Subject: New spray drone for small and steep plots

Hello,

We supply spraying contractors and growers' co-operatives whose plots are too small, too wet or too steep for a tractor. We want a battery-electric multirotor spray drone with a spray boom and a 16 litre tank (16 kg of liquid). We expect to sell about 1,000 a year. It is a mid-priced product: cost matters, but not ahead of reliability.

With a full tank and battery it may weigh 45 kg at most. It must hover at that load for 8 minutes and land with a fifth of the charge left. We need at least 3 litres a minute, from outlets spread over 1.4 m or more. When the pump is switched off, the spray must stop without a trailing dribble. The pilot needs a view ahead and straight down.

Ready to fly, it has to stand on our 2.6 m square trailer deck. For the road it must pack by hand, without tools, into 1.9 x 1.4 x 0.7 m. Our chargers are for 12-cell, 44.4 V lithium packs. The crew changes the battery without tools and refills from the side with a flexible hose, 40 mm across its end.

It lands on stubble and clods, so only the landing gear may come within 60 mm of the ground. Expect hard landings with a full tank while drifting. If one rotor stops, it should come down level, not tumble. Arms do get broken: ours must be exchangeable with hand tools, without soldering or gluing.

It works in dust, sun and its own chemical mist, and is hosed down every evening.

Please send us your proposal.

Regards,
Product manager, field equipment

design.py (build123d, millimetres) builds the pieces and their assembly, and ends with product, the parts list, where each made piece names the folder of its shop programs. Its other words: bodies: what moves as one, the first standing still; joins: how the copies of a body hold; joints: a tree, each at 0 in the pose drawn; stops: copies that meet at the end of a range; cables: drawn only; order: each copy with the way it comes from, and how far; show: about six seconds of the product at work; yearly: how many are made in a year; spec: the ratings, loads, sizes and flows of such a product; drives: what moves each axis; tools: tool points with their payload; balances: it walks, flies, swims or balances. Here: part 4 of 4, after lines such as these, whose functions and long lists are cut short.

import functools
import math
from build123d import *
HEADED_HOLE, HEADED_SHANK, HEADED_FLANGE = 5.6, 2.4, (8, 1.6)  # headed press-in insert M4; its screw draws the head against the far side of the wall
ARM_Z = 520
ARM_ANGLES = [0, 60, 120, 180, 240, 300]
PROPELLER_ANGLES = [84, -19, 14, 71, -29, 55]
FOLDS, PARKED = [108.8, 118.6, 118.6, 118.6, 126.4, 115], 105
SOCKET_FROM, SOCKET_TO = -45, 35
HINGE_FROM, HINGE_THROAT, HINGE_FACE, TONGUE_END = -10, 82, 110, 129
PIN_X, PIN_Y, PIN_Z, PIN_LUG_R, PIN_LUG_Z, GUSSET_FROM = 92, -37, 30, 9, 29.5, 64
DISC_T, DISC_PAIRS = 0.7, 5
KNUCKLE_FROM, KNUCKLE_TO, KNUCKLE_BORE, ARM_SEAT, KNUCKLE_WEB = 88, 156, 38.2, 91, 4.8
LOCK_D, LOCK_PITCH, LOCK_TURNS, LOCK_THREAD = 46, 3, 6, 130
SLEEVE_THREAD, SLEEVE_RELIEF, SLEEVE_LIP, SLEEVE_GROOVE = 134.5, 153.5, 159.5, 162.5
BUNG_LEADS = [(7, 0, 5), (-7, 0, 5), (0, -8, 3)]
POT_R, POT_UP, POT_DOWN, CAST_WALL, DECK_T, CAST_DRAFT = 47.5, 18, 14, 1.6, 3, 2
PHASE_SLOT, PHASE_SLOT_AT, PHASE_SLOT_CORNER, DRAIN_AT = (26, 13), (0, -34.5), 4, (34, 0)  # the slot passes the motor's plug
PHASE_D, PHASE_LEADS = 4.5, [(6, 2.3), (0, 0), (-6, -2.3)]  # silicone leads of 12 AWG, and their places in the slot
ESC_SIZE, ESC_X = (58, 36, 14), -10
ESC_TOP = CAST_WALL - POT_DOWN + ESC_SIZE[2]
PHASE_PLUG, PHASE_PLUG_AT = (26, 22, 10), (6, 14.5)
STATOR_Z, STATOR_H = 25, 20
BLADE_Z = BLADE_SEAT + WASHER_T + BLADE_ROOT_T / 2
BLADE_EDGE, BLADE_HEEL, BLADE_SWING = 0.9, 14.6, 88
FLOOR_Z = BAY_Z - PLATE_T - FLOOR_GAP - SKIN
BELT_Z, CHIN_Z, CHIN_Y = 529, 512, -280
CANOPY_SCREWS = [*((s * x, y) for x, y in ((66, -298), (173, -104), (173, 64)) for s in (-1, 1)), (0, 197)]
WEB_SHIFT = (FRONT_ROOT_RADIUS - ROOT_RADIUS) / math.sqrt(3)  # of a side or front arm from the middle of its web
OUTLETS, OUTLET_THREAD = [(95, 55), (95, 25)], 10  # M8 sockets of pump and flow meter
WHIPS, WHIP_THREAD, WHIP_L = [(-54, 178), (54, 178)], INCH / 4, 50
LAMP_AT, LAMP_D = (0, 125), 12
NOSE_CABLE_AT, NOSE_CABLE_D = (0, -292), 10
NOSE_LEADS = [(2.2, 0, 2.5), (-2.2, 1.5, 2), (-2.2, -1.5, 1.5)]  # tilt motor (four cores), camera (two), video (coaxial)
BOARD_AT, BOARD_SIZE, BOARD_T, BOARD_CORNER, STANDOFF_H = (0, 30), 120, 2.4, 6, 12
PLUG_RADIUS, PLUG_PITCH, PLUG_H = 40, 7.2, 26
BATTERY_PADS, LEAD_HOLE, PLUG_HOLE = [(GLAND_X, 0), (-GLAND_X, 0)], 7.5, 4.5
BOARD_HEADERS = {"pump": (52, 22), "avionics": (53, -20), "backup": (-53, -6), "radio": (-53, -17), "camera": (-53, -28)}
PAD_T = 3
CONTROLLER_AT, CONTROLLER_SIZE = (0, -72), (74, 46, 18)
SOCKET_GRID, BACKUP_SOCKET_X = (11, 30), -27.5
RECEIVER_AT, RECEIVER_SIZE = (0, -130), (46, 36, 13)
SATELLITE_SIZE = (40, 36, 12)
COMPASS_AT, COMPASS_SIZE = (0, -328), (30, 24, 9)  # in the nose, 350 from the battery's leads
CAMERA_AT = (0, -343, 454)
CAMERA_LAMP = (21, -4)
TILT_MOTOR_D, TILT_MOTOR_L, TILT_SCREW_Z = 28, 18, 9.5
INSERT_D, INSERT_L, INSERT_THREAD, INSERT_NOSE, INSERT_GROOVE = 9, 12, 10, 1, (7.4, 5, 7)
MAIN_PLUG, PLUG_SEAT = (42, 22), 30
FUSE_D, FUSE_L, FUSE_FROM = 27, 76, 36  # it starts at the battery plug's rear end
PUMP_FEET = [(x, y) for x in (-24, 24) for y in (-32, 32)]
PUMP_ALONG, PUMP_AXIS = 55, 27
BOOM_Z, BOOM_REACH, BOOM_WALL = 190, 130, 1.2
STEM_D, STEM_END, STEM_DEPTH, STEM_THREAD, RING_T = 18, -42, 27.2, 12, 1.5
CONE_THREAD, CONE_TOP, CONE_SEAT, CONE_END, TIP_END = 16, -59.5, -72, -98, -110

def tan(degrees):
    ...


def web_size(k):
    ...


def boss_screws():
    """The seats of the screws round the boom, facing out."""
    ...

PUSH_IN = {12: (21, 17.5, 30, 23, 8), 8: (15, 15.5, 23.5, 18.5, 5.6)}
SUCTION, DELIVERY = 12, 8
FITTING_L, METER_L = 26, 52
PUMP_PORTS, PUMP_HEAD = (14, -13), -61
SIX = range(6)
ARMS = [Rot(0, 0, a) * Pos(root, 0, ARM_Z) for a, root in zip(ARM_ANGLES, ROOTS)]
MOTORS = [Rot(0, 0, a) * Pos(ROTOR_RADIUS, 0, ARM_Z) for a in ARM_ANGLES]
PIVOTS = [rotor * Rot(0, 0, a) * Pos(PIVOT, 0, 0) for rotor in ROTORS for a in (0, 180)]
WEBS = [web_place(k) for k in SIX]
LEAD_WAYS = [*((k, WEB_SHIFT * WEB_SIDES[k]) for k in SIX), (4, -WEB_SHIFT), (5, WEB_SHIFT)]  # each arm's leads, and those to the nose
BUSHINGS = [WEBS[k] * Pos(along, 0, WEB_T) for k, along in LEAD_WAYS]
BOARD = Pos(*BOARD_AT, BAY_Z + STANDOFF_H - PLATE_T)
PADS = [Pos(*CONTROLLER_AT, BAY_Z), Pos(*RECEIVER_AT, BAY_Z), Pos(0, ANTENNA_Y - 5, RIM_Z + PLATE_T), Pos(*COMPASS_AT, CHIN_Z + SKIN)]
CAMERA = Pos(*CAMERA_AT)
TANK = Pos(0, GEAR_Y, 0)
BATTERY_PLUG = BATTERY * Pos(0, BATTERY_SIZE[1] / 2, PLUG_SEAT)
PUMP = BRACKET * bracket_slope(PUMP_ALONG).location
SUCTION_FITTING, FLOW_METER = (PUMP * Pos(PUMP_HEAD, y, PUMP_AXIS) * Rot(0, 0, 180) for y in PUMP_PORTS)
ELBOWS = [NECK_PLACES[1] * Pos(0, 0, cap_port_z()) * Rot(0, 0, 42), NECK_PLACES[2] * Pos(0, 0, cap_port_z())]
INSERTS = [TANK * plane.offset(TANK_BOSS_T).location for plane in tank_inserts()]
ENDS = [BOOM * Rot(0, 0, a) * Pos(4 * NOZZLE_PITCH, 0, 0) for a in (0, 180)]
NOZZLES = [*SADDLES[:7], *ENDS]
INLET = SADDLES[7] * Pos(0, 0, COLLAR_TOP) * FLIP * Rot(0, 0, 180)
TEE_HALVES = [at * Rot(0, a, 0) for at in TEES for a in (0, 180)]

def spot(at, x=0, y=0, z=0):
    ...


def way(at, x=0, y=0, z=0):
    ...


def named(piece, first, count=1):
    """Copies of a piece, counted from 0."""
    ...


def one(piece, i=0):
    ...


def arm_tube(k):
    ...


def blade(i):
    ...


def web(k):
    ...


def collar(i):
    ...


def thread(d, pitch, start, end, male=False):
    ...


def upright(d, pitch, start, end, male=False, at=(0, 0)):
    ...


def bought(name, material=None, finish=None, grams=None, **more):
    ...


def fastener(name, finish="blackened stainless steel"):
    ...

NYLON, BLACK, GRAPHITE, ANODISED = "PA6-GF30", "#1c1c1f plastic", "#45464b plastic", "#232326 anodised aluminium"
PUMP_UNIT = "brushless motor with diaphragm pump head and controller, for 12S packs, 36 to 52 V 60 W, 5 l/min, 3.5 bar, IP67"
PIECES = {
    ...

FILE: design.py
    "Outlet plug": bought("keyed M8 cable plug, 60 V 3 A, IP67", "TPE", "black plastic", 6, threads=[upright(8, 1, 3, -3.5, True)]),
    "Vent membrane": bought("self-adhesive vent, ePTFE on a polyester carrier, 12 mm, IP67", "PET", "white plastic", 0.05),
    **{name: bought("polyurethane sealant", "polyurethane rubber", "black rubber", 0.5) for name in ("Notch seal", "Left front seal", "Right front seal", "Nose seal")},
    "Pump": bought(PUMP_UNIT, "PA6", "black plastic", 300, threads=[*(upright(4, 0.7, 0, 8, at=at) for at in PUMP_FEET), *(thread(STEM_THREAD, 1.5, (PUMP_HEAD, y, PUMP_AXIS), (PUMP_HEAD + 12, y, PUMP_AXIS)) for y in PUMP_PORTS)]),
    "Pump rotor": bought(PUMP_UNIT, "steel", "steel", 90),
    "Flow meter": bought("turbine flow meter 0.3 to 6 l/min, 5 V, M12x1.5 to push-in 8 mm", "acetal (POM)", "black plastic", 28, threads=[thread(STEM_THREAD, 1.5, (0, 0, 0), (-9, 0, 0), True)]),
    "Suction fitting": bought("push-in fitting M12x1.5 with seal, 12 mm tube, straight, 10 bar", "acetal (POM)", "#2a2a2d plastic", 9, threads=[thread(STEM_THREAD, 1.5, (0, 0, 0), (-9, 0, 0), True)]),
    **{name: bought(f"push-in elbow M12x1.5 with seal, {tube} mm tube, swivelling, 10 bar", "acetal (POM)", "#2a2a2d plastic", grams, threads=[upright(STEM_THREAD, 1.5, 0, -9, True)])
       for name, tube, grams in (("Tank elbow", SUCTION, 15), ("Boom elbow", DELIVERY, 8))},
    "Vent valve": bought("duckbill valve 8 mm, lets air in from 5 mbar", "rubber FKM", "black rubber", 0.5),
    "Riser": bought("nylon tube 6 x 4, 60 long", "PA6", "white plastic", 1),
    "Tip seal": bought("flat sealing washer 8 x 11 x 1, FKM", "rubber FKM", "black rubber", 0.1),
    "Strainer": bought("suction strainer basket 42 mm, 50 mesh", "PP", "grey plastic", 8),
    "Anti-drip valve": bought("nozzle check valve with 50 mesh screen and FKM flange, opens at 0.7 bar", "PP", "red plastic", 2),  # the cone squeezes its flange, which is drawn as squeezed
    "Sealing ring": bought("flat sealing ring 12 x 17 x 1.5, nylon, for M12", "PA6", "black plastic", 0.2),
    "Flush plug": bought("screw plug M12x1.5 with seal", "PA6", "#1d55d0 plastic", 2, threads=[upright(STEM_THREAD, 1.5, 0, -9, True)]),
    "Tank insert": bought("blind mould-in insert M5, 9 x 12, knurled and grooved", "stainless steel 303", "stainless steel", 4.1, threads=[upright(5, 0.8, 0, -INSERT_THREAD)]),
    **{name: bought("black dome-head blind rivet, 3.2 x 6", "aluminium", ANODISED, 0.34, set=True) for name in ("Lap rivet", "Flange rivet")},  # body and mandrel are one piece
    **{name: bought("headed press-in insert M4, knurled, for a 5.6 mm hole", "stainless steel 303", "stainless steel", 0.7, threads=[upright(4, 0.7, HEADED_FLANGE[1], -HEADED_SHANK)]) for name in ("Root insert", "Post insert")},
    "Shelf stud": fastener("STUD M4x10", "stainless steel"),
    **{name: fastener("CLINCH M4", "stainless steel") for name in ("Socket nut", "Leg socket nut")},
    "Canopy insert": bought("INSERT M4x6"),
    "Standoff": bought("STANDOFF M3x12"),
    # machine screws without a lock nut are set with removable threadlocker
    **{name: fastener(size) for name, size in {
        "Canopy screw": "ISO7380 M4x8", "Board screw": "ISO7380 M3x8", "Socket bolt": "ISO7380 M4x6", "Root screw": "ISO7380 M4x6", "Post screw": "ISO7380 M4x6", "Nut washer": "ISO7089 M5", "Hinge nut": "ISO7040 M5",
        "Clamp screw": "ISO4762 M4x20", "Index screw": "ISO7380 M4x8", "Cover screw": "ISO7380 M4x20", "Carrier screw": "ISO7380 M4x10", "Holder screw": "ISO4762 M3x10", "Yoke screw": "TAPPING 4.2x13", "Tilt motor screw": "ISO7380 M3x6",
        "Camera screw": "TAPPING 2.9x13", "Leg socket screw": "ISO4762 M4x20", "Front socket screw": "TAPPING 4.2x32", "Leg bolt": "ISO7380 M4x40", "Leg nut": "ISO10511 M4", "Tee screw": "TAPPING 4.2x16", "Pinch screw": "TAPPING 2.9x13", "Tank screw": "ISO7380 M5x40",
        "Tray screw": "ISO7380 M5x10", "Shelf nut": "ISO10511 M4", "Pump screw": "ISO7380 M4x8", "Strap screw": "TAPPING 2.9x13"}.items()},
    "Boss screw": fastener("TAPPING 2.9x6.5", "stainless steel"),
    "End cover screw": fastener("TAPPING 2.9x13", "stainless steel"),
    "Blade screw": fastener("ISO7380 M5x12", "stainless steel"),
    "Shaft screw": fastener("ISO7380 M5x20", "stainless steel"),  # carries no torque: that goes from the cap through the four holder screws
}

BODIES = {"frame": ["Lower shell-1"], "pump shaft": ["Pump rotor-1"],
          "camera": ["Camera back-1", "Camera front-1", "Camera module-1", "Camera lamp-1", "Camera trunnion-1", "Cable bush-1", "Tilt rotor-1", *named("Camera screw", 0, 2)]}
JOINTS = [{"name": "camera tilt", "type": "hinge", "on": "frame", "moves": "camera", "at": list(CAMERA_AT), "axis": [1, 0, 0], "range": [0, 90]},
          {"name": "pump", "type": "hinge", "on": "frame", "moves": "pump shaft", "at": spot(PUMP, z=PUMP_AXIS), "axis": [1, 0, 0]}]
DRIVES = [{"joint": "camera tilt", "by": ["Tilt motor-1", "Tilt rotor-1"], "rated": 0.04, "peak": 0.08, "speed": 90},
          {"joint": "pump", "by": ["Pump-1", "Pump rotor-1"], "rated": 0.19, "peak": 0.4, "speed": 18000}]
STOPS = []
UNLOCKED = 360 * LOCK_TURNS


def stowed(k):
    """Both blades of propeller k swung together and turned in over their arm."""
    n = k % 6 + 1
    return {f"rotor {n}": (ARM_ANGLES[k] - PROPELLER_ANGLES[k] + 265) % 360 - 180, f"blade pivot {n}a": BLADE_SWING, f"blade pivot {n}b": -BLADE_SWING}


PACKED = {name: angle for k in SIX for name, angle in {**stowed(k), f"lock {k + 1}": UNLOCKED}.items()}
MAKE_WAY = (108, 95, 70, 45)  # the arms before one that folds right in
FOLD_STOPS = [*([arm_tube(k), one("Hinge root", (k - 1) % 6)] for k in range(4)), ["Motor mount-5", "Hinge root-4"], [arm_tube(5), "Lower shell-1"]]

for k in SIX:
    n = k + 1
    BODIES[f"arm {n}"] = [arm_tube(k), *(one(piece, k) for piece in ("Knuckle", "Dowel", "Motor mount", "Mount cover", "Grommet", "Motor controller", "Phase plug", "Stator carrier", "Stator", "Wave spring", "Index screw")),
                          one("Index screw", 6 + k), *named("Clamp screw", 4 * k, 4), *named("Cover screw", 2 * k, 2), *named("Mount shim", 2 * k, 2), *named("Carrier screw", 4 * k, 4), *named("Bearing outer ring", 2 * k, 2)]
    BODIES[f"sleeve {n}"] = [one("Lock sleeve", k), one("Sleeve O-ring", k)]
    BODIES[f"propeller hub {n}"] = [*(one(piece, k) for piece in ("Rotor shaft", "Circlip", "Magnet ring", "Rotor cap", "Blade holder", "Blade plate", "Shaft screw")), *named("Bearing inner ring", 2 * k, 2),
                                    *named("Holder screw", 4 * k, 4), *(name for piece in ("Blade screw", "Pivot spring", "Pivot shim", "Blade washer") for name in named(piece, 2 * k, 2)), *named("Blade washer", 12 + 2 * k, 2)]
    JOINTS += [{"name": f"fold {n}", "type": "hinge", "on": "frame", "moves": f"arm {n}", "at": spot(ARMS[k], PIN_X, PIN_Y), "axis": [0, 0, -1], "range": [0, FOLDS[k]], "holds_by": [one("Lock sleeve", k), one("Hinge root", k)],
                "after": {**PACKED, **{f"fold {(k - back) % 6 + 1}": angle for back, angle in enumerate(MAKE_WAY, 1)}}},
               {"name": f"lock {n}", "type": "screw", "on": f"arm {n}", "moves": f"sleeve {n}", "at": spot(ARMS[k], HINGE_FACE), "axis": way(ARMS[k], x=1), "pitch": LOCK_PITCH,
                "range": [0, 360 * (KNUCKLE_TO - SLEEVE_THREAD) / LOCK_PITCH], "comes_out": True},
               {"name": f"rotor {n}", "type": "hinge", "on": f"arm {n}", "moves": f"propeller hub {n}", "at": spot(MOTORS[k], z=STATOR_Z), "axis": [0, 0, 1]}]
    DRIVES.append({"joint": f"rotor {n}", "by": [one("Stator", k), one("Magnet ring", k)], "rated": 2.9, "peak": 5.7, "speed": 25200})  # 30 A, 60 A; 4,200 rpm on a charged pack
    STOPS.append({"joint": f"fold {n}", "at": FOLDS[k], "between": FOLD_STOPS[k]})
    for i, side in ((2 * k, "a"), (2 * k + 1, "b")):
        BODIES[f"blade {n}{side}"] = [blade(i), one("Blade bush", i)]
        JOINTS.append({"name": f"blade pivot {n}{side}", "type": "hinge", "on": f"propeller hub {n}", "moves": f"blade {n}{side}", "at": spot(PIVOTS[i], z=BLADE_Z), "axis": [0, 0, 1], "range": [-BLADE_SWING, BLADE_SWING],
                       "holds_by": [one("Blade washer", i), blade(i)]})

RIVET_WEBS = [web(k) for k in SIX for _ in web_size(k)["rivets"]]
NOTCH_SEALS = [*named("Notch seal", 0, 4), "Left front seal-1", "Right front seal-1"]
SCREWED, RIVETED = len(CANOPY_SCREWS), len(RIVET_WEBS)

JOINS = [
    *([name, "Canopy-1", "press"] for name in named("Canopy insert", 0, SCREWED)),  # knurled and melted in
    *([name, "Lower plate-1", "press"] for name in (*named("Standoff", 0, 4), *named("Leg socket nut", 0, 6))),  # self-clinching
    *([one("Socket nut", i), one("Arm socket", i // 4 % 6), "press"] for i in range(48)),
    *([name, "Battery tray-1", "press"] for name in named("Shelf stud", 0, 2)),
    *([one("Lap rivet", i), web((i // 2 + 1) % 6), "stake"] for i in range(12)),
    *([one("Flange rivet", i), piece, "stake"] for i, piece in enumerate(2 * RIVET_WEBS)),
    *([one("Snap bushing", i), web(k), "snap"] for i, (k, _) in enumerate(LEAD_WAYS)),
    *([one("Root insert", i), one("Hinge root", i // 2 % 6), "press"] for i in range(24)),
    *([one("Post insert", i), one("Leg post", i), "press"] for i in range(2)),
    ["Canopy gasket-1", "Canopy-1", "glue"],
    *([name, "Power board-1", "solder"] for name in named("Power plug", 0, 6)),
    *([one("Damping pad", i), piece, "glue"] for i, pair in enumerate((("Lower plate-1", "Flight controller-1"), ("Lower plate-1", "Receiver-1"), ("Upper plate-1", "Satellite module-1"), ("Lower shell-1", "Compass-1"))) for piece in pair),
    *([name, "Lower shell-1", "glue"] for name in ("Status lamp-1", "Vent membrane-1", "Nose seal-1", *NOTCH_SEALS)),
    *(join for k in SIX for join in (
        [one("Bung", k), one("Arm socket", k), "press"],
        [arm_tube(k), one("Knuckle", k), "glue"], [one("Dowel", k), one("Knuckle", k), "press"], [one("Motor mount", k), arm_tube(k), "clamp"], [one("Mount cover", k), arm_tube(k), "clamp"],
        [one("Motor controller", k), one("Mount cover", k), "glue"], [one("Phase plug", k), one("Motor controller", k), "solder"],
        [one("Stator", k), one("Stator carrier", k), "glue"], [one("Magnet ring", k), one("Rotor cap", k), "glue"])),
    *([one("Bearing outer ring", 2 * k), one("Stator carrier", k), "glue"] for k in SIX),
    *([one("Mount shim", i), one("Mount cover", i // 2), "glue"] for i in range(12)),
    *([one("Blade bush", i), blade(i), "press"] for i in range(12)),
    *([one("Bearing inner ring", i), one("Rotor shaft", i // 2), "press"] for i in range(12)),
    ["Camera module-1", "Camera front-1", "glue"], ["Camera lamp-1", "Camera front-1", "glue"],
    ["Cable bush-1", "Camera trunnion-1", "press"],
    *([shell, shaft, "clamp"] for shell in ("Camera front-1", "Camera back-1") for shaft in ("Camera trunnion-1", "Tilt rotor-1")),
    *([name, "Camera yoke-1", "press"] for name in named("Pod cap", 0, 2)),
    *([one("Foot", i), one("Skid", i % 2), "press"] for i in range(4)),
    *([one("Tee half", 2 * i + half), tube, "clamp"] for i, tubes in enumerate([*((one("Leg", j), one("Skid", j % 2)) for j in range(4)), *((one("Leg", j), one("Boom stay", j)) for j in range(2)), *(("Boom tube-1", one("Boom stay", j)) for j in range(2))])
      for half in (0, 1) for tube in tubes),
    *([one("Tank clamp", i), one("Leg", i // 2), "clamp"] for i in range(8)),
    *([one("Tank boss", i), one("Tank insert", i), "overmould"] for i in range(12)),
    *([name, "Tank-1", "weld"] for name in ("Filler neck-1", "Port neck-1", "Port neck-2", *named("Tank boss", 0, 12))),
    ["Strainer-1", "Port neck-2", "press"], ["Vent valve-1", "Tank elbow-1", "press"],
    ["Battery pad-1", "Battery tray-1", "glue"],
    ["Battery plug-1", "Battery-1", "press"],  # held by its sprung contacts, and pulled by hand
    ["Main fuse-1", "Battery plug-1", "solder"],
    ["Battery pin-1", "Battery tray-1", "snap"],
    *([one(piece, i), "Boom tube-1", "clamp"] for i in range(8) for piece in ("Nozzle saddle", "Nozzle strap")),
    *([name, "Boom tube-1", "glue"] for name in named("End housing", 0, 2)),
    *([one("Riser", i), one("End collar", i), "press"] for i in range(2)),
    *([one("Swirl core", i), one("Nozzle tip", i), "rests"] for i in range(9)),
]

ABOVE, BELOW, FRONT, REAR, RIGHT, LEFT = [0, 0, 1], [0, 0, -1], [0, -1, 0], [0, 1, 0], [1, 0, 0], [-1, 0, 0]


def put(names, side=None, travel=None, **more):
    return {"put": [names] if isinstance(names, str) else names, **({"from": side, "travel": travel} if side else {}), **more}


def group(name, steps, side, travel):
    return [{"group": name, "steps": steps}, put(f"@{name}", side, travel)]


def socket_steps(k):
    back = [round(50 * v, 3) for v in way(ARMS[k], x=-1)]
    return group(f"socket {k + 1}", [put(one("Arm socket", k)), *(put(named("Socket nut", first + 4 * k, 4), path=[[0, 0, z], back]) for first, z in ((0, -5), (24, 5)))], ABOVE, 80)


def post_steps(i):
    return group(f"post {i + 1}", [put(one("Leg post", i)), put(one("Post insert", i), BELOW, 70)], BELOW, 20)


def drive_steps(k):
    """Motor k is built on its mount, which is then laid on the arm's tube. Each bearing is pressed on by its inner ring."""
    low, high = ([one(ring, 2 * k + j) for ring in ("Bearing outer ring", "Bearing inner ring")] for j in (0, 1))
    shaft = group(f"shaft {k + 1}", [put(one("Rotor shaft", k)), put(high, BELOW, 40)], ABOVE, 50)
    bell = group(f"bell {k + 1}", [put(one("Rotor cap", k)), put(one("Magnet ring", k), BELOW, 20)], ABOVE, 60)
    steps = [put(one("Stator carrier", k)), put(one("Stator", k), ABOVE, 40), put(one("Wave spring", k), ABOVE, 20), *shaft, put(low, BELOW, 20), put(one("Circlip", k), BELOW, 10),
             put(one("Motor mount", k), BELOW, 60), put([*named("Carrier screw", 4 * k, 4), one("Grommet", k)], BELOW, 40), *bell]
    return [*group(f"motor {k + 1}", steps, ABOVE, 80), *group(f"controller {k + 1}", [put(one("Mount cover", k)), put(named("Mount shim", 2 * k, 2), ABOVE, 10), *(put(one(piece, k), ABOVE, 30) for piece in ("Motor controller", "Phase plug"))], BELOW, 50)]


def arm_steps(k):
    """An arm is built and cabled on the bench. Its leads go through the socket, the bung is put on them, and the root pushes it home; four screws hold the root."""
    out, back = way(ARMS[k], x=1), [round(50 * v, 3) for v in way(ARMS[k], x=-1)]
    steps = [put(one("Hinge root", k)), *(put(named("Root insert", first + 2 * k, 2), path=[[0, 0, z], back]) for first, z in ((0, -5), (12, 5))),
             *group(f"arm tube {k + 1}", [put(one("Knuckle", k)), put(arm_tube(k), out, 80), put(one("Dowel", k), way(ARMS[k], y=-1), 20)], out, 70),
             *group(f"lock {k + 1}", [put(one("Lock sleeve", k)), put(one("Sleeve O-ring", k), out, 20)], out, 460),
             put(one("Hinge washer", k), ABOVE, 20), put(one("Hinge pin", k), ABOVE, 90),
             *(put(name, BELOW, 25) for name in (one("Hinge washer", 6 + k), *(one("Disc spring", 6 * n + k) for n in range(2 * DISC_PAIRS)), one("Nut washer", k), one("Hinge nut", k))),
             *drive_steps(k), put([one("Index screw", k), *named("Clamp screw", 4 * k, 4)], ABOVE, 40), put([one("Index screw", 6 + k), *named("Cover screw", 2 * k, 2)], BELOW, 40)]
    return [put(one("Bung", k), out, 60), *group(f"whole arm {k + 1}", steps, out, 60), put(named("Root screw", 2 * k, 2), ABOVE, 20), put(named("Root screw", 12 + 2 * k, 2), BELOW, 20)]


def boss_steps(i):
    out = way(INSERTS[i], z=1)
    return group(f"boss {i + 1}", [put(one("Tank insert", i)), put(one("Tank boss", i), way(INSERTS[i], z=-1), 20)], out, 260)


def tee_steps(i):
    sides = [way(TEE_HALVES[2 * i + half], z=1) for half in (0, 1)]
    return [put(one(piece, 2 * i + half), sides[half], 30) for piece in ("Tee half", "Tee screw") for half in (0, 1)]


def end_steps(i):
    out = (RIGHT, LEFT)[i]
    return [*(put(one(piece, i), out, 40) for piece in ("End housing", "End gasket", "End cover")), put([*named("End cover screw", 6 * i, 6), one("Flush plug", i)], out, 30),
            *(put(one("Boss screw", 3 * i + j), way(ENDS[i] * seat.location, z=1), 20) for j, seat in enumerate(boss_screws()))]


FRAME_STEPS = [
    put("Lower plate-1"), put(named("Standoff", 0, 4), BELOW, 20), put(named("Leg socket nut", 0, 6), ABOVE, 20),
    *group("ring", [put(web(5)), *(put(web(k), way(WEBS[k], x=-1, z=-tan(60)), 40) for k in range(4, -1, -1)), *(put(named("Lap rivet", 2 * k, 2), way(WEBS[k], z=-1), 20) for k in SIX)], ABOVE, 80),
    put(named("Flange rivet", RIVETED, RIVETED), BELOW, 20), *(step for k in SIX for step in socket_steps(k)), put(named("Socket bolt", 24, 24), BELOW, 20),
    *(put(one("Snap bushing", i), way(at, z=1), 15) for i, at in enumerate(BUSHINGS)),
    *group("roof", [put("Upper plate-1"), *post_steps(0), *post_steps(1), put(named("Post screw", 0, 2), ABOVE, 20)], ABOVE, 80), put([*named("Flange rivet", 0, RIVETED), *named("Socket bolt", 0, 24)], ABOVE, 20)]

SHELL_STEPS = [
    put("Lower shell-1"), put([*named("Cable gland", 0, 2), *named("Outlet", 0, 2), *named("Antenna", 0, 2), "Status lamp-1"], BELOW, 30),
    put([*named("Gland nut", 0, 2), *named("Outlet nut", 0, 2), *named("Antenna nut", 0, 2), "Vent membrane-1"], ABOVE, 80)]

TANK_STEPS = [
    put("Tank-1"), *(step for i in range(12) for step in boss_steps(i)),
    put(["Filler neck-1", "Port neck-1"], ABOVE, 30), put(["Filler gasket-1", "Port gasket-1"], ABOVE, 20), put(["Filler cap-1", "Port cap-1"], ABOVE, 40),
    *group("breather", [put("Tank elbow-1"), put("Vent valve-1", BELOW, 20)], ABOVE, 30),
    *(put(name, BELOW, 50) for name in ("Port neck-2", "Strainer-1", "Port gasket-2", "Port cap-2", "Tank elbow-2")),
    *group("pump", [put("Pump bracket-1"), put(["Pump-1", "Pump rotor-1"], way(PUMP, z=1), 40), put(named("Pump screw", 0, 4), way(PUMP, z=-1), 20),
                    put("Suction fitting-1", LEFT, 40), put("Flow meter-1", LEFT, 40)], REAR, 150),
    put(named("Tray screw", 2, 2), REAR, 30), *group("tray", [put("Battery tray-1"), put(named("Shelf stud", 0, 2), ABOVE, 20)], ABOVE, 100),
    put(named("Tray screw", 0, 2), REAR, 280), put(named("Shelf nut", 0, 2), BELOW, 20), put("Battery pad-1", REAR, 280)]

BOOM_STEPS = [
    put("Boom tube-1"),
    put(named("Saddle seal", 0, 7), BELOW, 20), put(named("Nozzle saddle", 0, 7), BELOW, 30), put(named("Nozzle strap", 0, 7), ABOVE, 30), put(named("Strap screw", 0, 14), ABOVE, 30),
    put("Saddle seal-8", REAR, 20), put("Nozzle saddle-8", REAR, 30), put("Nozzle strap-8", FRONT, 30), put(named("Strap screw", 14, 2), FRONT, 30), put("Sealing ring-10", REAR, 20), put("Boom elbow-1", REAR, 30),
    *end_steps(0), *end_steps(1),
    put(named("Sealing ring", 0, 9), BELOW, 20), put([collar(i) for i in range(7)], BELOW, 30),
    *(step for i in range(2) for step in group(f"riser {i + 1}", [put(one("End collar", i)), put(one("Riser", i), ABOVE, 20)], BELOW, 70)), *(put(named(piece, 0, 9), BELOW, 30) for piece in ("Anti-drip valve", "Nozzle cone")),
    *(step for i in range(9) for step in group(f"tip {i + 1}", [put(one("Nozzle tip", i)), put([one("Swirl core", i), one("Tip seal", i)], ABOVE, 30)], BELOW, 40))]

CAMERA_STEPS = [
    put("Camera yoke-1"), put(["Tilt motor-1", "Tilt rotor-1"], RIGHT, 50), put(named("Tilt motor screw", 0, 2), path=[[-10, 0, 0], [0, -30, 0]]), put("Camera trunnion-1", LEFT, 50), put("Cable bush-1", LEFT, 50),
    put("Camera back-1", path=[[0, 4.5, 0], [0, 0, -70]]),
    *group("lens", [put("Camera front-1"), put(["Camera module-1", "Camera lamp-1"], REAR, 60)], FRONT, 50),
    put(named("Camera screw", 0, 2), FRONT, 60), put("Pod cap-1", RIGHT, 20), put("Pod cap-2", LEFT, 20)]

ORDER = [
    *FRAME_STEPS, *group("shell", SHELL_STEPS, BELOW, 80),
    put(named("Leg socket", 0, 4), BELOW, 20), put([*named("Leg socket screw", 0, 6), *named("Front socket screw", 0, 6)], BELOW, 50), put(NOTCH_SEALS, in_place="poured"),
    *group("camera", CAMERA_STEPS, BELOW, 60), put(named("Yoke screw", 0, 2), ABOVE, 60), put("Nose seal-1", in_place="poured"),
    *group("board", [put("Power board-1"), put(named("Power plug", 0, 6), ABOVE, 20)], ABOVE, 80), put(named("Board screw", 0, 4), ABOVE, 80),
    put(named("Damping pad", 0, 4), ABOVE, 80), put(["Flight controller-1", "Receiver-1", "Satellite module-1", "Compass-1"], ABOVE, 80),
    *(step for k in SIX for step in arm_steps(k)),
    put(named("Blade holder", 0, 6), ABOVE, 20), put([*named("Holder screw", 0, 24), *named("Shaft screw", 0, 6)], ABOVE, 30),
    *group("canopy", [put("Canopy-1"), put([*named("Canopy insert", 0, SCREWED), "Canopy gasket-1"], BELOW, 20)], ABOVE, 60), put(named("Canopy screw", 0, SCREWED), BELOW, 120),
    put(named("Leg", 0, 4), BELOW, 50),
    put(named("Leg bolt", 0, 2), FRONT, 50), put(named("Leg bolt", 2, 2), REAR, 50), put(named("Leg nut", 0, 2), REAR, 20), put(named("Leg nut", 2, 2), FRONT, 20),
    *(put([one(piece, i) for i in halves], side, 30) for piece in ("Tank clamp", "Pinch screw") for halves, side in (((0, 2, 5, 7), REAR), ((1, 3, 4, 6), FRONT))),
    *group("tank", TANK_STEPS, BELOW, 450), put(named("Tank screw", 0, 4), FRONT, 60), put(named("Tank screw", 4, 4), REAR, 60), put(named("Outlet plug", 0, 2), BELOW, 15),
    put(named("Skid", 0, 2), BELOW, 20), *(step for i in range(4) for step in tee_steps(i)), put(named("Foot", 0, 2), FRONT, 80), put(named("Foot", 2, 2), REAR, 80),
    put(named("Boom stay", 0, 2), FRONT, 30), *tee_steps(4), *tee_steps(5),
    *group("boom", BOOM_STEPS, FRONT, 150), *tee_steps(6), *tee_steps(7),
    put("Battery-1", REAR, 280), put("Battery pin-1", LEFT, 160), *group("main plug", [put("Battery plug-1"), put("Main fuse-1", REAR, 20)], REAR, 30),
    *(put(named(piece, 0, 12), ABOVE, 20) for piece in ("Pivot spring", "Pivot shim", "Blade washer")), *(step for i in range(12) for step in group(f"blade {i + 1}", [put(blade(i)), put(one("Blade bush", i), ABOVE, 20)], ABOVE, 40)),
    put(named("Blade washer", 12, 12), ABOVE, 20), put(named("Blade plate", 0, 6), ABOVE, 20), put(named("Blade screw", 0, 12), ABOVE, 30),
]


def run(d, finish, corners, bodies=()):
    """A lead or hose through its corners, each bent to 3.5 diameters. bodies: what carries the last corners, if not the frame."""
    points = [Vector(*p) for p in corners]
    carriers = ["frame"] * (len(points) - len(bodies)) + list(bodies)
    ways = [(b - a).normalized() for a, b in zip(points, points[1:])]
    stations = [(carriers[0], points[0], ways[0])]
    for body, point, before, after in zip(carriers[1:], points[1:], ways, ways[1:]):
        setback = max(3.5 * d * tan(before.get_angle(after) / 2), d)
        stations += [(body, point - before * setback, before), (body, point + after * setback, after)]
    stations.append((carriers[-1], points[-1], ways[-1]))
    return {"d": d, "finish": finish, "through": [[body, [round(v, 2) for v in point], [round(v, 4) for v in heading]] for body, point, heading in stations]}


def rising(point, z):
    """From a socket straight up."""
    return [point, (*point[:2], z)]


def controller_socket(i, row, along=0):
    return spot(PADS[0], (i - 2.5) * SOCKET_GRID[0] + along, row * SOCKET_GRID[1] / 2, PAD_T + CONTROLLER_SIZE[2] - 2)


def header(name, along=0):
    x, y = BOARD_HEADERS[name]
    return spot(BOARD, x, y + along, BOARD_T)

def down_arm(k, finish, start, y, z, d):
    """Through the web's bushing, bung and hinge, with 55 mm of slack in the tube for the fold to draw on, to the motor's controller."""
    waves = [spot(ARMS[k], 150 + 34 * i, y / 2, high) for i, high in enumerate((14, -17, 17, -17, 17, -17, 17, -17, 11))]
    outer = [spot(ARMS[k], 120, y / 2, z), *waves, spot(MOTORS[k], -100, y / 2, z / 2 - 3), spot(MOTORS[k], ESC_X - ESC_SIZE[0] / 2, y / 2, z / 2 - 3)]
    return run(d, finish, [*start, spot(ARMS[k], SOCKET_FROM - 25, y, z), spot(ARMS[k], 20, y, z), *outer], [f"arm {k + 1}"] * len(outer))


def phase_lead(k, i):
    """From the coils through the grommet and round the base, 100 long, so that it is plugged while the base is open."""
    (x, y), (dx, dy), z, lane = PHASE_SLOT_AT, PHASE_LEADS[i], ESC_TOP + PHASE_D / 2 + 0.2, (PHASE_D + 0.1) * (i - 1)
    side, pin = -30 - lane, PHASE_PLUG_AT[1] + 1.3 * lane
    corners = [(x + dx, y + dy, STATOR_Z - 3.5), (x + dx, y + dy, z), (side, y + dy + (x + dx - side) * tan(25), z), (side, pin, z), (PHASE_PLUG_AT[0] - PHASE_PLUG[0] / 2, pin, z)]
    return run(PHASE_D, DARK, [spot(MOTORS[k], *p) for p in corners], [f"arm {k + 1}"] * len(corners))


def through_web(k, along, z=0):
    """Out of the ring by a hole of web k."""
    return [spot(WEBS[k], along, z, inward) for inward in (25, -15)]


def into_yoke(lead, z):
    """Down through the chin's seal."""
    x, y, _ = NOSE_LEADS[lead]
    return [(NOSE_CABLE_AT[0] + x, NOSE_CABLE_AT[1] + y, high) for high in (CHIN_Z + 24, CAMERA_AT[2] + z)]


def into_camera(lead, finish, start, shift):
    """Down the yoke, into the left pod and through the hollow trunnion."""
    down = into_yoke(lead, shift)
    corners = [spot(CAMERA, *p) for p in ((-49.5, down[-1][1] - CAMERA_AT[1], shift), (-49.5, 0, shift), (-30, 0, shift), (0, 0, shift), (0, -14, shift))]
    return run(NOSE_LEADS[lead][2], finish, [*start, *through_web(4, -WEB_SHIFT, 3 * shift), *down, *corners], ["camera"] * 3)


def outlet(i, inside, z, dx=0):
    """From the back of an outlet, or from its plug, to the height z."""
    return rising((OUTLETS[i][0] + dx, OUTLETS[i][1], FLOOR_Z + (15 if inside else -39.5)), z)


RED, DARK, GREY = "red rubber", "black rubber", "grey rubber"
SIGNAL_WAYS = [[(60, -40, 528), (105, 0, 512)], [(76, -45, 528), (80, -10, 510), (80, 60, 510), (58, 98, 512)], [(-76, -45, 528), (-80, -10, 510), (-80, 60, 510), (-58, 98, 512)],
               [(-60, -40, 528), (-105, 0, 512)], [(-12, -72, 532), (-62, -107, 518)], [(12, -72, 532), (62, -107, 518)]]
SIGNAL_SOCKETS = [4, 5, 0, 1, 2, 3]
RECEIVER_TOP = PAD_T + RECEIVER_SIZE[2]
PUMP_INLET, METER_OUTLET = spot(SUCTION_FITTING, FITTING_L - PUSH_IN[SUCTION][3]), spot(FLOW_METER, METER_L - PUSH_IN[DELIVERY][3])
BREATHER, SUMP_OUTLET, BOOM_INLET = (spot(at, PUSH_IN[tube][2] - PUSH_IN[tube][3], 0, PUSH_IN[tube][1]) for at, tube in zip((*ELBOWS, INLET), (SUCTION, SUCTION, DELIVERY)))

# Rails, all from the battery (550 A) through its anti-spark plug (250 A, 500 A peak), which is the isolator, and the main fuse (400 A) in the positive lead; the radio disarms motors and pump.
#   44.4 V, 115 A in hover with a full tank, 180 A rated, 360 A peak: two silicone leads of 25 mm2 to the power board, then an XT60 plug and two leads of 6 mm2
#     to each motor's controller (19 A, 30 A, 60 A), and a sealed plug and three leads of 12 AWG to its stator (26 A, 30 A, 60 A); through a 3 A fuse, an XT30 plug and the first outlet to the pump (1.4 A)
#     A surge diode clamps this rail at 87 V or less; the board's converters, capacitors and fuses on it are rated 100 V or more
#   5 V, 0.72 A, twice: two converters of 1 A, each with its own fuse, header and lead, to the flight controller's two supply inputs; either alone feeds it,
#     the satellite module and the compass
#   12 V, 0.33 A, a converter of 1 A with its own fuse, header and lead, for the receiver alone, so that its bursts reach no other rail
#   12 V, 0.7 A, a converter of 1 A behind a fuse, for what is outside the bay: tilt motor, camera and its lamp; from it, a 5 V regulator for the status lamp and, by the second outlet, the flow meter
# The board's JST XH headers differ in their pin count: camera 2, receiver 3, backup 5 V 4, avionics 6.
# The flight controller has a signal lead to each motor's controller, to the pump and to the tilt motor, and reads receiver, satellite module,
# compass, flow meter and the battery's voltage. The video lead runs from the camera to the receiver, and a coaxial lead from there to each antenna.
CABLES = [
    *(run(11, finish, [*(spot(BATTERY_PLUG, s * MAIN_PLUG[0] / 4, start + y, z) for y, z in ((0, 0), (39, 0), (39, 77.5))), *rising(spot(BOARD, *pad), 415)[::-1]])
      for s, finish, pad, start in zip((1, -1), (RED, DARK), BATTERY_PADS, (FUSE_FROM + FUSE_L, FUSE_FROM))),
    *(down_arm(k, finish, rising(spot(BOARD * Rot(0, 0, ARM_ANGLES[k]), PLUG_RADIUS, s * PLUG_PITCH / 2, BOARD_T + PLUG_H), 559), *lead) for k in SIX for s, finish, lead in zip((1, -1), (RED, DARK), BUNG_LEADS)),
    *(down_arm(k, GREY, [*rising(controller_socket(SIGNAL_SOCKETS[k], 1), 528), *SIGNAL_WAYS[k]], *BUNG_LEADS[2]) for k in SIX),
    *(phase_lead(k, i) for k in SIX for i in range(3)),
    run(4, DARK, [*rising(header("avionics", -5), 536), (66, -70, 536), *rising(controller_socket(5, -1), 536)[::-1]]),
    run(3, DARK, [*rising(header("backup", 1), 539), (-53, -50, 539), *rising(spot(PADS[0], BACKUP_SOCKET_X, 0, PAD_T + CONTROLLER_SIZE[2] - 2), 539)[::-1]]),
    run(2.5, RED, [*rising(header("radio", 1), 533), (-50, -100, 533), *rising(spot(PADS[1], -15, 8, RECEIVER_TOP), 533)[::-1]]),
    run(3, DARK, [*rising(spot(PADS[1], -5, 8, RECEIVER_TOP), 524), *rising(controller_socket(2, -1), 524)[::-1]]),
    *(run(1.8, DARK, [spot(PADS[1], s * RECEIVER_SIZE[0] / 2, 0, PAD_T + 6), (s * 112, RECEIVER_AT[1], 499), (s * 112, 70, 499), through_web(k, -s * 42, -5)[0], *rising((*at, FLOOR_Z + 8), ARM_Z - 5)[::-1]])
      for s, k, at in zip((-1, 1), (2, 1), WHIPS)),
    run(2.5, DARK, [spot(PADS[2], -18, -SATELLITE_SIZE[1] / 2, PAD_T + 6), (-18, 100, 561), (-18, 60, 572), *rising(controller_socket(1, -1, -1.5), 572)[::-1]]),
    run(2.5, DARK, [*rising(controller_socket(1, -1, 1.5), 534), *through_web(5, WEB_SHIFT, -3), (13, -280, 522), (13, COMPASS_AT[1] + 24, 522), spot(PADS[3], 13, COMPASS_SIZE[1] / 2, PAD_T + 4.5)]),
    run(2.5, DARK, [*rising((*LAMP_AT, FLOOR_Z + 14), 510), (-90, 100, 498), (-90, -87, 498), (-55, -87, 522), *rising(controller_socket(0, -1), 522)[::-1]]),
    run(NOSE_LEADS[0][2], DARK, [*rising(controller_socket(3, -1), 540), *through_web(5, WEB_SHIFT, 3), *into_yoke(0, 0), spot(CAMERA, 49.5, NOSE_CABLE_AT[1] - CAMERA_AT[1]), spot(CAMERA, 49.5, TILT_MOTOR_D / 2)]),
    into_camera(1, RED, [*rising(header("camera", 1), 515), (-50, -110, 515)], 1),
    into_camera(2, DARK, rising(spot(PADS[1], -8, -8, RECEIVER_TOP), 517), -1),
    run(1.5, RED, [spot(CAMERA, x, y, CAMERA_LAMP[1]) for x, y in ((14, -17), (CAMERA_LAMP[0], -17), (CAMERA_LAMP[0], -24))], ["camera"] * 3),
    run(3, DARK, [*outlet(0, True, 526, -1.5), *rising(header("pump", 2.5), 526)[::-1]]),
    run(2, GREY, [*outlet(0, True, 508, 1.5), (104, 40, 508), (104, -104, 508), (45, -104, 536), *rising(controller_socket(4, -1, -1.5), 536)[::-1]]),
    run(2.5, GREY, [*outlet(1, True, 508), (95, -100, 508), (45, -100, 532), *rising(controller_socket(4, -1, 1.5), 532)[::-1]]),
    run(4.5, DARK, [*outlet(0, False, 426), (95, 162, 426), (95, 162, 255), spot(PUMP, 95, 0, PUMP_AXIS - 12), spot(PUMP, 62, 0, PUMP_AXIS - 12)]),
    run(3.5, GREY, [*outlet(1, False, 418), (101, 168, 418), (101, 168, 255), spot(PUMP, 101, PUMP_PORTS[1], PUMP_AXIS + 40), spot(FLOW_METER, 18, 0, 40), spot(FLOW_METER, 18, 0, 13)]),
    # polyurethane tube: suction, delivery and the tank's breather
    run(SUCTION, "grey rubber", [SUMP_OUTLET, (-135, *SUMP_OUTLET[1:]), (-135, *PUMP_INLET[1:]), PUMP_INLET]),
    run(DELIVERY, DARK, [METER_OUTLET, (-166, *METER_OUTLET[1:]), (-166, -30, BOOM_Z - 14), (-166, *BOOM_INLET[1:]), BOOM_INLET]),
    run(SUCTION, "#b9bbc0 rubber", [BREATHER, spot(ELBOWS[0], 52, 0, PUSH_IN[SUCTION][1]), (252, 76, 388), (252, 76, 320)]),
]


def spin(turns):
    return {"pump": 360 * turns, **{f"rotor {k + 1}": (-1) ** k * 360 * turns for k in SIX}}


def packed(turns):
    """After the flight: blades stowed and lock sleeves run back."""
    return {name: angle + spin(turns).get(name, 0) for name, angle in PACKED.items()}


SHOW = [{"move": {**spin(1), "camera tilt": 90}, "seconds": 1.5}, {"move": {**spin(4), "camera tilt": 0}, "seconds": 2.5, "steady": True},
        {"move": packed(4), "seconds": 1.5}, {"move": {f"fold {k + 1}": PARKED for k in SIX}, "seconds": 1.5}]

product = {
    "name": "Six-rotor crop spraying drone, 16 litres",
    "yearly": 1000,
    "pieces": PIECES,
    "bodies": BODIES,
    "joins": JOINS,
    "joints": JOINTS,
    "stops": STOPS,
    "drives": DRIVES,
    "tools": [{"on": "Tank-1", "at": spot(TANK, z=280), "payload_kg": 16}],
    "balances": True,
    "cables": CABLES,
    "order": ORDER,
    "show": SHOW,
    "spec": {"grams": 21000,
             "volts": 44.4,
             "flows": [{"of": "water", "bar": 3.5, "in": BOOM_INLET, "out": spot(at, z=TIP_END + 0.5), "bore": 0.8} for at in (NOZZLES[3], NOZZLES[7])],
             "loads": [{"on": "Tank-1", "newtons": 160, "way": BELOW}, {"on": "Motor mount-1", "newtons": 150, "way": ABOVE, "at": spot(MOTORS[0], z=POT_UP)}]},
}
